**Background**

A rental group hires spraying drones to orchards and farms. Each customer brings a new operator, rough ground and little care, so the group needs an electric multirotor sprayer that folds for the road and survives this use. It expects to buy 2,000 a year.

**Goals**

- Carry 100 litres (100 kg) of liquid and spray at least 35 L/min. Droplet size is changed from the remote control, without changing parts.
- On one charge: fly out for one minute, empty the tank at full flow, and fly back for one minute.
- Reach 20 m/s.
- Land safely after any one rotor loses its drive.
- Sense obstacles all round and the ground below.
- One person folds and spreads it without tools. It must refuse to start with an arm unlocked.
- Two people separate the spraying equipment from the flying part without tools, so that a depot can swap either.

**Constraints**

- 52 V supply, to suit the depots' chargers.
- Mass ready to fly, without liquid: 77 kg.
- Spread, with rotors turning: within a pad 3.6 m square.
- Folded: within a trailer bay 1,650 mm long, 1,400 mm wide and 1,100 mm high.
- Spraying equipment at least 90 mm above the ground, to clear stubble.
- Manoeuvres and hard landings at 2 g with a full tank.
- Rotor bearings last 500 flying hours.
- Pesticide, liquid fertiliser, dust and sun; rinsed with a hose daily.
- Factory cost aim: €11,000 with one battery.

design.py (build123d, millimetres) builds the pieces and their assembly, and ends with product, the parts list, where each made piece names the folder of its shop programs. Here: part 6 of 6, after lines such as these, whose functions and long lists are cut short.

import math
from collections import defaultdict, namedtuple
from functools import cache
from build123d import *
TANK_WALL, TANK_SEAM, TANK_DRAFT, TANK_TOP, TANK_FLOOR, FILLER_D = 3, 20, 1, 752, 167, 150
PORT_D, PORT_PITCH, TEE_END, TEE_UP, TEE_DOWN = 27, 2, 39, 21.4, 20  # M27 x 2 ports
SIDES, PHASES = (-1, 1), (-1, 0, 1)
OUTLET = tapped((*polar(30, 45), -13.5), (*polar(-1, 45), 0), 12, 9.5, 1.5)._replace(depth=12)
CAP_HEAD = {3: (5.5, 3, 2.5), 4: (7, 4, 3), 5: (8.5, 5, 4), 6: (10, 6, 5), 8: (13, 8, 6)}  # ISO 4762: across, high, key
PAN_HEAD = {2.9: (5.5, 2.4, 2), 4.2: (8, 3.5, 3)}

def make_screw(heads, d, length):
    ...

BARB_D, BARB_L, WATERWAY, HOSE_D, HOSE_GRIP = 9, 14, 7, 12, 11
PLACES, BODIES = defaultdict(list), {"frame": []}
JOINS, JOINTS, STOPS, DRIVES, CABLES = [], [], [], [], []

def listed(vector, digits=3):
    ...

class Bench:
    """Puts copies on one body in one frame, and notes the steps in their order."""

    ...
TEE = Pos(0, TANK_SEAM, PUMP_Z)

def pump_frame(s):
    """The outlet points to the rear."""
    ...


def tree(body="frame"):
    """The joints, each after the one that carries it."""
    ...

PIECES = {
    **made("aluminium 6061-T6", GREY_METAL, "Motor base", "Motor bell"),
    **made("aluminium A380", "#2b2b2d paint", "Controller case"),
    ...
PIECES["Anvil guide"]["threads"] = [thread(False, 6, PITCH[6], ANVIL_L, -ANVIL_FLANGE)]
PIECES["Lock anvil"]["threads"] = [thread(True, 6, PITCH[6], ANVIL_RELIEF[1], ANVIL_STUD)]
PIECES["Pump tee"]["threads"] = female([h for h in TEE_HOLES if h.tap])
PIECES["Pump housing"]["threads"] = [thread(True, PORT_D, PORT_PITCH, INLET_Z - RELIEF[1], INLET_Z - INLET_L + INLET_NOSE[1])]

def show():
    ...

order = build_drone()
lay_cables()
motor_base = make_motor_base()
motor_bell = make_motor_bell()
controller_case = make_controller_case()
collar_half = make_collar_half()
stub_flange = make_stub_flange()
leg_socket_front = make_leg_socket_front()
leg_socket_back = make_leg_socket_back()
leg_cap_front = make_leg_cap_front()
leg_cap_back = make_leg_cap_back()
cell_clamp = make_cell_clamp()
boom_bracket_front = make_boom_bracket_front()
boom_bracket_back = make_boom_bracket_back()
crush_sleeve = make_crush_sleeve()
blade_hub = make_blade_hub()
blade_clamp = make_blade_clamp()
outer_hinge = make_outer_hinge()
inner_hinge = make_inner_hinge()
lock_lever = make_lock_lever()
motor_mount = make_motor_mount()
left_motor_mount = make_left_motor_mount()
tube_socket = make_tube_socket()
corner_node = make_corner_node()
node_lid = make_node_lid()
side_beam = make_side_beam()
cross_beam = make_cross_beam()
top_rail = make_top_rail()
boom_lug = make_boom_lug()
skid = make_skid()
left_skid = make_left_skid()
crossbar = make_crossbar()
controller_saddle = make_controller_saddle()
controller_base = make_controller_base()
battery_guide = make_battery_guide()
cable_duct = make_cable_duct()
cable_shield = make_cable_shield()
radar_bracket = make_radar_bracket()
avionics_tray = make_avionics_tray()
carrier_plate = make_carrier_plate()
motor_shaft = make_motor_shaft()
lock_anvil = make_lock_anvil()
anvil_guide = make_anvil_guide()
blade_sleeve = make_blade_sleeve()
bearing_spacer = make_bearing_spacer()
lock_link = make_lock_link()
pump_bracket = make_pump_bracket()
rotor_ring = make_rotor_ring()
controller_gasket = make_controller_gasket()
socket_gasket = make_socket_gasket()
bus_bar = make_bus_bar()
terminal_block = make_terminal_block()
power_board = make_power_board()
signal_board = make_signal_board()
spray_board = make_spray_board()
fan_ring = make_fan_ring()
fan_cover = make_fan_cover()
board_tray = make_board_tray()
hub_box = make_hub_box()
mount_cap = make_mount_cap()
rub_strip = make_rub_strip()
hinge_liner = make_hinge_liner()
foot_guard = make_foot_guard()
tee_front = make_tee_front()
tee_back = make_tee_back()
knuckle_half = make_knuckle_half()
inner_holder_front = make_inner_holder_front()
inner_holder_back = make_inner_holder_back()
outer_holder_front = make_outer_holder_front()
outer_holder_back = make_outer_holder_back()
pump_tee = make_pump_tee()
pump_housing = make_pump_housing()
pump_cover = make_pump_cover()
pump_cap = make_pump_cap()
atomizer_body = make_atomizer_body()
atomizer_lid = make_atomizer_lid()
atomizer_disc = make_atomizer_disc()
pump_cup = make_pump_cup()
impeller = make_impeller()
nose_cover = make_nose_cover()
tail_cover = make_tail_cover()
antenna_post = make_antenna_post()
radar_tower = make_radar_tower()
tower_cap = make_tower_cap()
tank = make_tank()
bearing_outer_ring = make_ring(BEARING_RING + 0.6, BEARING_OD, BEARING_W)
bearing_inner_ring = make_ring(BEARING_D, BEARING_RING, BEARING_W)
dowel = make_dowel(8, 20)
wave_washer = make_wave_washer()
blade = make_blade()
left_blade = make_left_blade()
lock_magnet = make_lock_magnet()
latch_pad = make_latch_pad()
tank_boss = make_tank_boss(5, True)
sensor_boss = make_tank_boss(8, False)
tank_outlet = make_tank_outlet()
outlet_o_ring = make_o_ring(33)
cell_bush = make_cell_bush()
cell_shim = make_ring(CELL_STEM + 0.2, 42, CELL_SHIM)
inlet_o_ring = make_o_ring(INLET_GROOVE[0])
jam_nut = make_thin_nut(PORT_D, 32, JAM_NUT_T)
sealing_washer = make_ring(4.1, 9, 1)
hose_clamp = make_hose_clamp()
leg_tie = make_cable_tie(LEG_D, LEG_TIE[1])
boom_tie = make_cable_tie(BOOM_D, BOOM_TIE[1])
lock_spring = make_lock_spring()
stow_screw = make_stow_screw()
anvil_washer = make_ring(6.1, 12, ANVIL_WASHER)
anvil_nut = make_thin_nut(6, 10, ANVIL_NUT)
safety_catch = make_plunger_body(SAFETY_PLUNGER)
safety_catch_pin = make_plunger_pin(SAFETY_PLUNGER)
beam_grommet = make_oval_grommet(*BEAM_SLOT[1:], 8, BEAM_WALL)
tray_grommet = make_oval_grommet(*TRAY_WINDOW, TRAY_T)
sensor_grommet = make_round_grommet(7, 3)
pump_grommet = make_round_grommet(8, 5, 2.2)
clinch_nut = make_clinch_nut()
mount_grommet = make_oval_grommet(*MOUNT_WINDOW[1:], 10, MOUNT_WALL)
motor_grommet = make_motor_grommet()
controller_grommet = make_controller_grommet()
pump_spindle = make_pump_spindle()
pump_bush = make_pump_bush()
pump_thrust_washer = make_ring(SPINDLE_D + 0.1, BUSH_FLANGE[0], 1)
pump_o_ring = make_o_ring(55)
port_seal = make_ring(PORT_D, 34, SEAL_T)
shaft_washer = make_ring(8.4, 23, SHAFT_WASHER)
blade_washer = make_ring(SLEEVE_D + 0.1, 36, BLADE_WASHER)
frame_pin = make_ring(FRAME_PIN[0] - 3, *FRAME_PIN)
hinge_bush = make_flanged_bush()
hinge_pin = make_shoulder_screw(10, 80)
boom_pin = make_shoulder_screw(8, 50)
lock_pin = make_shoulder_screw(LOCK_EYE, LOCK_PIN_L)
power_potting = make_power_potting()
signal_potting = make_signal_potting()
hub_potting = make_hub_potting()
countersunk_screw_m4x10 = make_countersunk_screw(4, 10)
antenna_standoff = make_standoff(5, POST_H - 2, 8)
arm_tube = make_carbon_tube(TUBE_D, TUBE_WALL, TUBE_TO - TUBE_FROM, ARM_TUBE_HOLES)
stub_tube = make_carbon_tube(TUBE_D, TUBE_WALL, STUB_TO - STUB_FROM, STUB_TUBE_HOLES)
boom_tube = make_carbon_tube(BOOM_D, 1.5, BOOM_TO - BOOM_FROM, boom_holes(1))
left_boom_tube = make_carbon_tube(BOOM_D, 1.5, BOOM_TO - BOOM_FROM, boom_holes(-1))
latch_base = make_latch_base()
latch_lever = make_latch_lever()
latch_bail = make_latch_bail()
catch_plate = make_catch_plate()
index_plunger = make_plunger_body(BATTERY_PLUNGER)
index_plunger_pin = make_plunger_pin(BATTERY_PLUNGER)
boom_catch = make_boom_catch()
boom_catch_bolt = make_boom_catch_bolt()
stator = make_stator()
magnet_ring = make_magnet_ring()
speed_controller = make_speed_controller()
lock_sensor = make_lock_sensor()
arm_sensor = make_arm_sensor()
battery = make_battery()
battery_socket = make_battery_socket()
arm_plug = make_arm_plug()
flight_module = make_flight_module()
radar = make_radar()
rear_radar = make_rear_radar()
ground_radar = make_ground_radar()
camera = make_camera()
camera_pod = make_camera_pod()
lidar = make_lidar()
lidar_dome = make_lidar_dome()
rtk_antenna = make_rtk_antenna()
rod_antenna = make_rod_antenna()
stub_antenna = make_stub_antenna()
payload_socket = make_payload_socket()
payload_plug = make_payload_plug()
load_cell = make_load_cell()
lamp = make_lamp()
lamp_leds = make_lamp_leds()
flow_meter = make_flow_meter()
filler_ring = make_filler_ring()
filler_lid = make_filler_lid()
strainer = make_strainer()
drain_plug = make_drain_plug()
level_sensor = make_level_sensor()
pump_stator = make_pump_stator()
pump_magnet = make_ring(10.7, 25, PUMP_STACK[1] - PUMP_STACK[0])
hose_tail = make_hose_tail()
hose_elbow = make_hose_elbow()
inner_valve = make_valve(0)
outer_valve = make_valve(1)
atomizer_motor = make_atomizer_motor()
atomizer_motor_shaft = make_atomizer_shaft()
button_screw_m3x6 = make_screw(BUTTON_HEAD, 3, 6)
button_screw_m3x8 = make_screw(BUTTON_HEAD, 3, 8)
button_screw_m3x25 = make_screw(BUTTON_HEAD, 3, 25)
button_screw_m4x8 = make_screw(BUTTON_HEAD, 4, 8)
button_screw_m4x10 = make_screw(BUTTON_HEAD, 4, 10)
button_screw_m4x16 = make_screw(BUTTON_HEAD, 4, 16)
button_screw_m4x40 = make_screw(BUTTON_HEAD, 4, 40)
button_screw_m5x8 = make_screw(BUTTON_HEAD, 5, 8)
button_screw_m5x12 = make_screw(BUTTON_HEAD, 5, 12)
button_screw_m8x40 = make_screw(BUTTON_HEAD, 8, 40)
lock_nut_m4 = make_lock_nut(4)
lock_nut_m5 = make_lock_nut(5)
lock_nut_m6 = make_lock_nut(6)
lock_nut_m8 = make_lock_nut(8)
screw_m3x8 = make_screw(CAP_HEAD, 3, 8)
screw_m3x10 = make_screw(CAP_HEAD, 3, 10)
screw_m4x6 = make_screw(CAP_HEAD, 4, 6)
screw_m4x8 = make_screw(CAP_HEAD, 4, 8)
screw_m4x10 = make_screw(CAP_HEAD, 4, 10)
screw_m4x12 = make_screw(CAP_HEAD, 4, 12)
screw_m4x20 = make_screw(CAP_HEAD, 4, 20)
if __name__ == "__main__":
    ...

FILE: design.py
    screw_m5x12 = make_screw(CAP_HEAD, 5, 12)
    screw_m5x16 = make_screw(CAP_HEAD, 5, 16)
    screw_m5x20 = make_screw(CAP_HEAD, 5, 20)
    screw_m5x25 = make_screw(CAP_HEAD, 5, 25)
    screw_m5x35 = make_screw(CAP_HEAD, 5, 35)
    screw_m5x40 = make_screw(CAP_HEAD, 5, 40)
    screw_m5x45 = make_screw(CAP_HEAD, 5, 45)
    screw_m5x50 = make_screw(CAP_HEAD, 5, 50)
    screw_m6x16 = make_screw(CAP_HEAD, 6, 16)
    screw_m6x20 = make_screw(CAP_HEAD, 6, 20)
    screw_m6x50 = make_screw(CAP_HEAD, 6, 50)
    screw_m8x20 = make_screw(CAP_HEAD, 8, 20)
    tapping_screw_2_9x9_5 = make_screw(PAN_HEAD, 2.9, 9.5)
    tapping_screw_4_2x9_5 = make_screw(PAN_HEAD, 4.2, 9.5)
    assembly = Compound(children=[
        *[place * motor_base for place in PLACES["Motor base"]],  # Motor base
        *[place * motor_bell for place in PLACES["Motor bell"]],  # Motor bell
        *[place * controller_case for place in PLACES["Controller case"]],  # Controller case
        *[place * collar_half for place in PLACES["Collar half"]],  # Collar half
        *[place * stub_flange for place in PLACES["Stub flange"]],  # Stub flange
        *[place * leg_socket_front for place in PLACES["Leg socket front"]],  # Leg socket front
        *[place * leg_socket_back for place in PLACES["Leg socket back"]],  # Leg socket back
        *[place * leg_cap_front for place in PLACES["Leg cap front"]],  # Leg cap front
        *[place * leg_cap_back for place in PLACES["Leg cap back"]],  # Leg cap back
        *[place * cell_clamp for place in PLACES["Cell clamp"]],  # Cell clamp
        *[place * boom_bracket_front for place in PLACES["Boom bracket front"]],  # Boom bracket front
        *[place * boom_bracket_back for place in PLACES["Boom bracket back"]],  # Boom bracket back
        *[place * crush_sleeve for place in PLACES["Crush sleeve"]],  # Crush sleeve
        *[place * blade_hub for place in PLACES["Blade hub"]],  # Blade hub
        *[place * blade_clamp for place in PLACES["Blade clamp"]],  # Blade clamp
        *[place * outer_hinge for place in PLACES["Outer hinge"]],  # Outer hinge
        *[place * inner_hinge for place in PLACES["Inner hinge"]],  # Inner hinge
        *[place * lock_lever for place in PLACES["Lock lever"]],  # Lock lever
        *[place * motor_mount for place in PLACES["Motor mount"]],  # Motor mount
        *[place * left_motor_mount for place in PLACES["Left motor mount"]],  # Left motor mount
        *[place * tube_socket for place in PLACES["Tube socket"]],  # Tube socket
        *[place * corner_node for place in PLACES["Corner node"]],  # Corner node
        *[place * node_lid for place in PLACES["Node lid"]],  # Node lid
        *[place * side_beam for place in PLACES["Side beam"]],  # Side beam
        *[place * cross_beam for place in PLACES["Cross beam"]],  # Cross beam
        *[place * top_rail for place in PLACES["Top rail"]],  # Top rail
        *[place * boom_lug for place in PLACES["Boom lug"]],  # Boom lug
        *[place * skid for place in PLACES["Skid"]],  # Skid
        *[place * left_skid for place in PLACES["Left skid"]],  # Left skid
        *[place * crossbar for place in PLACES["Crossbar"]],  # Crossbar
        *[place * controller_saddle for place in PLACES["Controller saddle"]],  # Controller saddle
        *[place * controller_base for place in PLACES["Controller base"]],  # Controller base
        *[place * battery_guide for place in PLACES["Battery guide"]],  # Battery guide
        *[place * cable_duct for place in PLACES["Cable duct"]],  # Cable duct
        *[place * cable_shield for place in PLACES["Cable shield"]],  # Cable shield
        *[place * radar_bracket for place in PLACES["Radar bracket"]],  # Radar bracket
        *[place * avionics_tray for place in PLACES["Avionics tray"]],  # Avionics tray
        *[place * carrier_plate for place in PLACES["Carrier plate"]],  # Carrier plate
        *[place * motor_shaft for place in PLACES["Motor shaft"]],  # Motor shaft
        *[place * lock_anvil for place in PLACES["Lock anvil"]],  # Lock anvil
        *[place * anvil_guide for place in PLACES["Anvil guide"]],  # Anvil guide
        *[place * blade_sleeve for place in PLACES["Blade sleeve"]],  # Blade sleeve
        *[place * bearing_spacer for place in PLACES["Bearing spacer"]],  # Bearing spacer
        *[place * lock_link for place in PLACES["Lock link"]],  # Lock link
        *[place * pump_bracket for place in PLACES["Pump bracket"]],  # Pump bracket
        *[place * rotor_ring for place in PLACES["Rotor ring"]],  # Rotor ring
        *[place * controller_gasket for place in PLACES["Controller gasket"]],  # Controller gasket
        *[place * socket_gasket for place in PLACES["Socket gasket"]],  # Socket gasket
        *[place * bus_bar for place in PLACES["Bus bar"]],  # Bus bar
        *[place * terminal_block for place in PLACES["Terminal block"]],  # Terminal block
        *[place * power_board for place in PLACES["Power board"]],  # Power board
        *[place * signal_board for place in PLACES["Signal board"]],  # Signal board
        *[place * spray_board for place in PLACES["Spray board"]],  # Spray board
        *[place * fan_ring for place in PLACES["Fan ring"]],  # Fan ring
        *[place * fan_cover for place in PLACES["Fan cover"]],  # Fan cover
        *[place * board_tray for place in PLACES["Board tray"]],  # Board tray
        *[place * hub_box for place in PLACES["Hub box"]],  # Hub box
        *[place * mount_cap for place in PLACES["Mount cap"]],  # Mount cap
        *[place * rub_strip for place in PLACES["Rub strip"]],  # Rub strip
        *[place * hinge_liner for place in PLACES["Hinge liner"]],  # Hinge liner
        *[place * foot_guard for place in PLACES["Foot guard"]],  # Foot guard
        *[place * tee_front for place in PLACES["Tee front"]],  # Tee front
        *[place * tee_back for place in PLACES["Tee back"]],  # Tee back
        *[place * knuckle_half for place in PLACES["Knuckle half"]],  # Knuckle half
        *[place * inner_holder_front for place in PLACES["Inner holder front"]],  # Inner holder front
        *[place * inner_holder_back for place in PLACES["Inner holder back"]],  # Inner holder back
        *[place * outer_holder_front for place in PLACES["Outer holder front"]],  # Outer holder front
        *[place * outer_holder_back for place in PLACES["Outer holder back"]],  # Outer holder back
        *[place * pump_tee for place in PLACES["Pump tee"]],  # Pump tee
        *[place * pump_housing for place in PLACES["Pump housing"]],  # Pump housing
        *[place * pump_cover for place in PLACES["Pump cover"]],  # Pump cover
        *[place * pump_cap for place in PLACES["Pump cap"]],  # Pump cap
        *[place * atomizer_body for place in PLACES["Atomizer body"]],  # Atomizer body
        *[place * atomizer_lid for place in PLACES["Atomizer lid"]],  # Atomizer lid
        *[place * atomizer_disc for place in PLACES["Atomizer disc"]],  # Atomizer disc
        *[place * pump_cup for place in PLACES["Pump cup"]],  # Pump cup
        *[place * impeller for place in PLACES["Impeller"]],  # Impeller
        *[place * nose_cover for place in PLACES["Nose cover"]],  # Nose cover
        *[place * tail_cover for place in PLACES["Tail cover"]],  # Tail cover
        *[place * antenna_post for place in PLACES["Antenna post"]],  # Antenna post
        *[place * radar_tower for place in PLACES["Radar tower"]],  # Radar tower
        *[place * tower_cap for place in PLACES["Tower cap"]],  # Tower cap
        *[place * tank for place in PLACES["Tank"]],  # Tank
        *[place * bearing_outer_ring for place in PLACES["Bearing outer ring"]],  # Bearing outer ring
        *[place * bearing_inner_ring for place in PLACES["Bearing inner ring"]],  # Bearing inner ring
        *[place * dowel for place in PLACES["Dowel"]],  # Dowel
        *[place * wave_washer for place in PLACES["Wave washer"]],  # Wave washer
        *[place * blade for place in PLACES["Blade"]],  # Blade
        *[place * left_blade for place in PLACES["Left blade"]],  # Left blade
        *[place * lock_magnet for place in PLACES["Lock magnet"]],  # Lock magnet
        *[place * latch_pad for place in PLACES["Latch pad"]],  # Latch pad
        *[place * tank_boss for place in PLACES["Tank boss"]],  # Tank boss
        *[place * sensor_boss for place in PLACES["Sensor boss"]],  # Sensor boss
        *[place * tank_outlet for place in PLACES["Tank outlet"]],  # Tank outlet
        *[place * outlet_o_ring for place in PLACES["Outlet O-ring"]],  # Outlet O-ring
        *[place * cell_bush for place in PLACES["Cell bush"]],  # Cell bush
        *[place * cell_shim for place in PLACES["Cell shim"]],  # Cell shim
        *[place * inlet_o_ring for place in PLACES["Inlet O-ring"]],  # Inlet O-ring
        *[place * jam_nut for place in PLACES["Jam nut"]],  # Jam nut
        *[place * sealing_washer for place in PLACES["Sealing washer"]],  # Sealing washer
        *[place * hose_clamp for place in PLACES["Hose clamp"]],  # Hose clamp
        *[place * leg_tie for place in PLACES["Leg tie"]],  # Leg tie
        *[place * boom_tie for place in PLACES["Boom tie"]],  # Boom tie
        *[place * lock_spring for place in PLACES["Lock spring"]],  # Lock spring
        *[place * stow_screw for place in PLACES["Stow screw"]],  # Stow screw
        *[place * anvil_washer for place in PLACES["Anvil washer"]],  # Anvil washer
        *[place * anvil_nut for place in PLACES["Anvil nut"]],  # Anvil nut
        *[place * safety_catch for place in PLACES["Safety catch"]],  # Safety catch
        *[place * safety_catch_pin for place in PLACES["Safety catch pin"]],  # Safety catch pin
        *[place * beam_grommet for place in PLACES["Beam grommet"]],  # Beam grommet
        *[place * tray_grommet for place in PLACES["Tray grommet"]],  # Tray grommet
        *[place * sensor_grommet for place in PLACES["Sensor grommet"]],  # Sensor grommet
        *[place * pump_grommet for place in PLACES["Pump grommet"]],  # Pump grommet
        *[place * clinch_nut for place in PLACES["Clinch nut"]],  # Clinch nut
        *[place * mount_grommet for place in PLACES["Mount grommet"]],  # Mount grommet
        *[place * motor_grommet for place in PLACES["Motor grommet"]],  # Motor grommet
        *[place * controller_grommet for place in PLACES["Controller grommet"]],  # Controller grommet
        *[place * pump_spindle for place in PLACES["Pump spindle"]],  # Pump spindle
        *[place * pump_bush for place in PLACES["Pump bush"]],  # Pump bush
        *[place * pump_thrust_washer for place in PLACES["Pump thrust washer"]],  # Pump thrust washer
        *[place * pump_o_ring for place in PLACES["Pump O-ring"]],  # Pump O-ring
        *[place * port_seal for place in PLACES["Port seal"]],  # Port seal
        *[place * shaft_washer for place in PLACES["Shaft washer"]],  # Shaft washer
        *[place * blade_washer for place in PLACES["Blade washer"]],  # Blade washer
        *[place * frame_pin for place in PLACES["Frame pin"]],  # Frame pin
        *[place * hinge_bush for place in PLACES["Hinge bush"]],  # Hinge bush
        *[place * hinge_pin for place in PLACES["Hinge pin"]],  # Hinge pin
        *[place * boom_pin for place in PLACES["Boom pin"]],  # Boom pin
        *[place * lock_pin for place in PLACES["Lock pin"]],  # Lock pin
        *[place * power_potting for place in PLACES["Power potting"]],  # Power potting
        *[place * signal_potting for place in PLACES["Signal potting"]],  # Signal potting
        *[place * hub_potting for place in PLACES["Hub potting"]],  # Hub potting
        *[place * countersunk_screw_m4x10 for place in PLACES["Countersunk screw M4x10"]],  # Countersunk screw M4x10
        *[place * antenna_standoff for place in PLACES["Antenna standoff"]],  # Antenna standoff
        *[place * arm_tube for place in PLACES["Arm tube"]],  # Arm tube
        *[place * stub_tube for place in PLACES["Stub tube"]],  # Stub tube
        *[place * boom_tube for place in PLACES["Boom tube"]],  # Boom tube
        *[place * left_boom_tube for place in PLACES["Left boom tube"]],  # Left boom tube
        *[place * latch_base for place in PLACES["Latch base"]],  # Latch base
        *[place * latch_lever for place in PLACES["Latch lever"]],  # Latch lever
        *[place * latch_bail for place in PLACES["Latch bail"]],  # Latch bail
        *[place * catch_plate for place in PLACES["Catch plate"]],  # Catch plate
        *[place * index_plunger for place in PLACES["Index plunger"]],  # Index plunger
        *[place * index_plunger_pin for place in PLACES["Index plunger pin"]],  # Index plunger pin
        *[place * boom_catch for place in PLACES["Boom catch"]],  # Boom catch
        *[place * boom_catch_bolt for place in PLACES["Boom catch bolt"]],  # Boom catch bolt
        *[place * stator for place in PLACES["Stator"]],  # Stator
        *[place * magnet_ring for place in PLACES["Magnet ring"]],  # Magnet ring
        *[place * speed_controller for place in PLACES["Speed controller"]],  # Speed controller
        *[place * lock_sensor for place in PLACES["Lock sensor"]],  # Lock sensor
        *[place * arm_sensor for place in PLACES["Arm sensor"]],  # Arm sensor
        *[place * battery for place in PLACES["Battery"]],  # Battery
        *[place * battery_socket for place in PLACES["Battery socket"]],  # Battery socket
        *[place * arm_plug for place in PLACES["Arm plug"]],  # Arm plug
        *[place * flight_module for place in PLACES["Flight module"]],  # Flight module
        *[place * radar for place in PLACES["Radar"]],  # Radar
        *[place * rear_radar for place in PLACES["Rear radar"]],  # Rear radar
        *[place * ground_radar for place in PLACES["Ground radar"]],  # Ground radar
        *[place * camera for place in PLACES["Camera"]],  # Camera
        *[place * camera_pod for place in PLACES["Camera pod"]],  # Camera pod
        *[place * lidar for place in PLACES["LiDAR"]],  # LiDAR
        *[place * lidar_dome for place in PLACES["LiDAR dome"]],  # LiDAR dome
        *[place * rtk_antenna for place in PLACES["RTK antenna"]],  # RTK antenna
        *[place * rod_antenna for place in PLACES["Rod antenna"]],  # Rod antenna
        *[place * stub_antenna for place in PLACES["Stub antenna"]],  # Stub antenna
        *[place * payload_socket for place in PLACES["Payload socket"]],  # Payload socket
        *[place * payload_plug for place in PLACES["Payload plug"]],  # Payload plug
        *[place * load_cell for place in PLACES["Load cell"]],  # Load cell
        *[place * lamp for place in PLACES["Lamp"]],  # Lamp
        *[place * lamp_leds for place in PLACES["Lamp LEDs"]],  # Lamp LEDs
        *[place * flow_meter for place in PLACES["Flow meter"]],  # Flow meter
        *[place * filler_ring for place in PLACES["Filler ring"]],  # Filler ring
        *[place * filler_lid for place in PLACES["Filler lid"]],  # Filler lid
        *[place * strainer for place in PLACES["Strainer"]],  # Strainer
        *[place * drain_plug for place in PLACES["Drain plug"]],  # Drain plug
        *[place * level_sensor for place in PLACES["Level sensor"]],  # Level sensor
        *[place * pump_stator for place in PLACES["Pump stator"]],  # Pump stator
        *[place * pump_magnet for place in PLACES["Pump magnet"]],  # Pump magnet
        *[place * hose_tail for place in PLACES["Hose tail"]],  # Hose tail
        *[place * hose_elbow for place in PLACES["Hose elbow"]],  # Hose elbow
        *[place * inner_valve for place in PLACES["Inner valve"]],  # Inner valve
        *[place * outer_valve for place in PLACES["Outer valve"]],  # Outer valve
        *[place * atomizer_motor for place in PLACES["Atomizer motor"]],  # Atomizer motor
        *[place * atomizer_motor_shaft for place in PLACES["Atomizer motor shaft"]],  # Atomizer motor shaft
        *[place * button_screw_m3x6 for place in PLACES["Button screw M3x6"]],  # Button screw M3x6
        *[place * button_screw_m3x8 for place in PLACES["Button screw M3x8"]],  # Button screw M3x8
        *[place * button_screw_m3x25 for place in PLACES["Button screw M3x25"]],  # Button screw M3x25
        *[place * button_screw_m4x8 for place in PLACES["Button screw M4x8"]],  # Button screw M4x8
        *[place * button_screw_m4x10 for place in PLACES["Button screw M4x10"]],  # Button screw M4x10
        *[place * button_screw_m4x16 for place in PLACES["Button screw M4x16"]],  # Button screw M4x16
        *[place * button_screw_m4x40 for place in PLACES["Button screw M4x40"]],  # Button screw M4x40
        *[place * button_screw_m5x8 for place in PLACES["Button screw M5x8"]],  # Button screw M5x8
        *[place * button_screw_m5x12 for place in PLACES["Button screw M5x12"]],  # Button screw M5x12
        *[place * button_screw_m8x40 for place in PLACES["Button screw M8x40"]],  # Button screw M8x40
        *[place * lock_nut_m4 for place in PLACES["Lock nut M4"]],  # Lock nut M4
        *[place * lock_nut_m5 for place in PLACES["Lock nut M5"]],  # Lock nut M5
        *[place * lock_nut_m6 for place in PLACES["Lock nut M6"]],  # Lock nut M6
        *[place * lock_nut_m8 for place in PLACES["Lock nut M8"]],  # Lock nut M8
        *[place * screw_m3x8 for place in PLACES["Screw M3x8"]],  # Screw M3x8
        *[place * screw_m3x10 for place in PLACES["Screw M3x10"]],  # Screw M3x10
        *[place * screw_m4x6 for place in PLACES["Screw M4x6"]],  # Screw M4x6
        *[place * screw_m4x8 for place in PLACES["Screw M4x8"]],  # Screw M4x8
        *[place * screw_m4x10 for place in PLACES["Screw M4x10"]],  # Screw M4x10
        *[place * screw_m4x12 for place in PLACES["Screw M4x12"]],  # Screw M4x12
        *[place * screw_m4x20 for place in PLACES["Screw M4x20"]],  # Screw M4x20
        *[place * screw_m5x12 for place in PLACES["Screw M5x12"]],  # Screw M5x12
        *[place * screw_m5x16 for place in PLACES["Screw M5x16"]],  # Screw M5x16
        *[place * screw_m5x20 for place in PLACES["Screw M5x20"]],  # Screw M5x20
        *[place * screw_m5x25 for place in PLACES["Screw M5x25"]],  # Screw M5x25
        *[place * screw_m5x35 for place in PLACES["Screw M5x35"]],  # Screw M5x35
        *[place * screw_m5x40 for place in PLACES["Screw M5x40"]],  # Screw M5x40
        *[place * screw_m5x45 for place in PLACES["Screw M5x45"]],  # Screw M5x45
        *[place * screw_m5x50 for place in PLACES["Screw M5x50"]],  # Screw M5x50
        *[place * screw_m6x16 for place in PLACES["Screw M6x16"]],  # Screw M6x16
        *[place * screw_m6x20 for place in PLACES["Screw M6x20"]],  # Screw M6x20
        *[place * screw_m6x50 for place in PLACES["Screw M6x50"]],  # Screw M6x50
        *[place * screw_m8x20 for place in PLACES["Screw M8x20"]],  # Screw M8x20
        *[place * tapping_screw_2_9x9_5 for place in PLACES["Tapping screw 2.9x9.5"]],  # Tapping screw 2.9x9.5
        *[place * tapping_screw_4_2x9_5 for place in PLACES["Tapping screw 4.2x9.5"]],  # Tapping screw 4.2x9.5
    ])
    product = {
        "name": "LD220 agricultural sprayer drone",
        "yearly": 2000,
        "pieces": PIECES,
        "bodies": BODIES,
        "joins": JOINS,
        "joints": tree(),
        "stops": STOPS,
        "drives": DRIVES,
        "tools": [{"on": "Tank-1", "at": [0, TANK_SEAM, 490], "payload_kg": 100}],
        "balances": True,
        # 52 V, 520 A in loaded hover and 1120 A at 1.6 times that thrust; the flight module limits the pack to 1400 A, and one arm to 460 A (both motors at 40 N m).
        #   Battery, blade connector bolted on the bus bars (90 mm2, fed in the middle); a 300 A plug and two cores of 25 mm2 to each arm's two speed controllers;
        #   three leads of 16 mm2 (107 A in hover) from each controller to its stator. The pack's fuse is the only one in this rail, so that no fuse can stop a rotor. No brakes or encoders.
        # 52 V, 21 A: fuses on the power board, payload socket and plug, spray board; from there a fuse each for the pumps (4 A each), the booms (two atomizers of 3.1 A each)
        #   and the converter. Pumps and atomizers have their own drivers.
        # 12 V, 5 A: a converter on the power board, behind its own fuse, for the flight module alone (2.5 A with the LiDAR and cameras on its current-limited ports), by its own lead.
        # 12 V, 5 A: a second converter and fuse; a fused branch to the rear radar, and over the supply trunk and signal board one to the radar and one to the flight module's spare input, which is isolated by a diode.
        # 12 V, 3 A: converter on the spray board; lamp and valves (switched by transistors), flow meter and ground radar.
        # 5 V, 0.1 A: regulators on the boards; lock sensors, load cells and level sensors. Tower cameras and antennas hang on the flight module.
        # Data: one CAN bus for the speed controllers alone, one for the spray module, one for radars, arm locks and the pack (charge, cells, heat, switch); LiDAR and FPV camera by Ethernet to the flight module.
        # Each boom's harness is looped through the moulded plugs of its two valves to the atomizers.
        # There is no stop button: the pack's electronic switch cuts every rail, and an open lever or a folded arm keeps the controllers from arming.
        "cables": CABLES,
        "order": order,
        "show": show(),
        "spec": {"size": [None, None, 975], "grams": 77000, "volts": 52,
                 "loads": [{"in": "Tank-1", "bar": 0.12}],  # vented: its own head of liquid at 2 g
                 "flows": [{"of": "water", "bar": 2, "bore": 6, "in": listed((TEE * Pos(0, 0, TEE_UP)).position), "out": listed(Bench(pump_frame(s)).point(Vector(OUTLET.at) - Vector(OUTLET.along) * BARB_L))}
                           for s in SIDES]},
    }
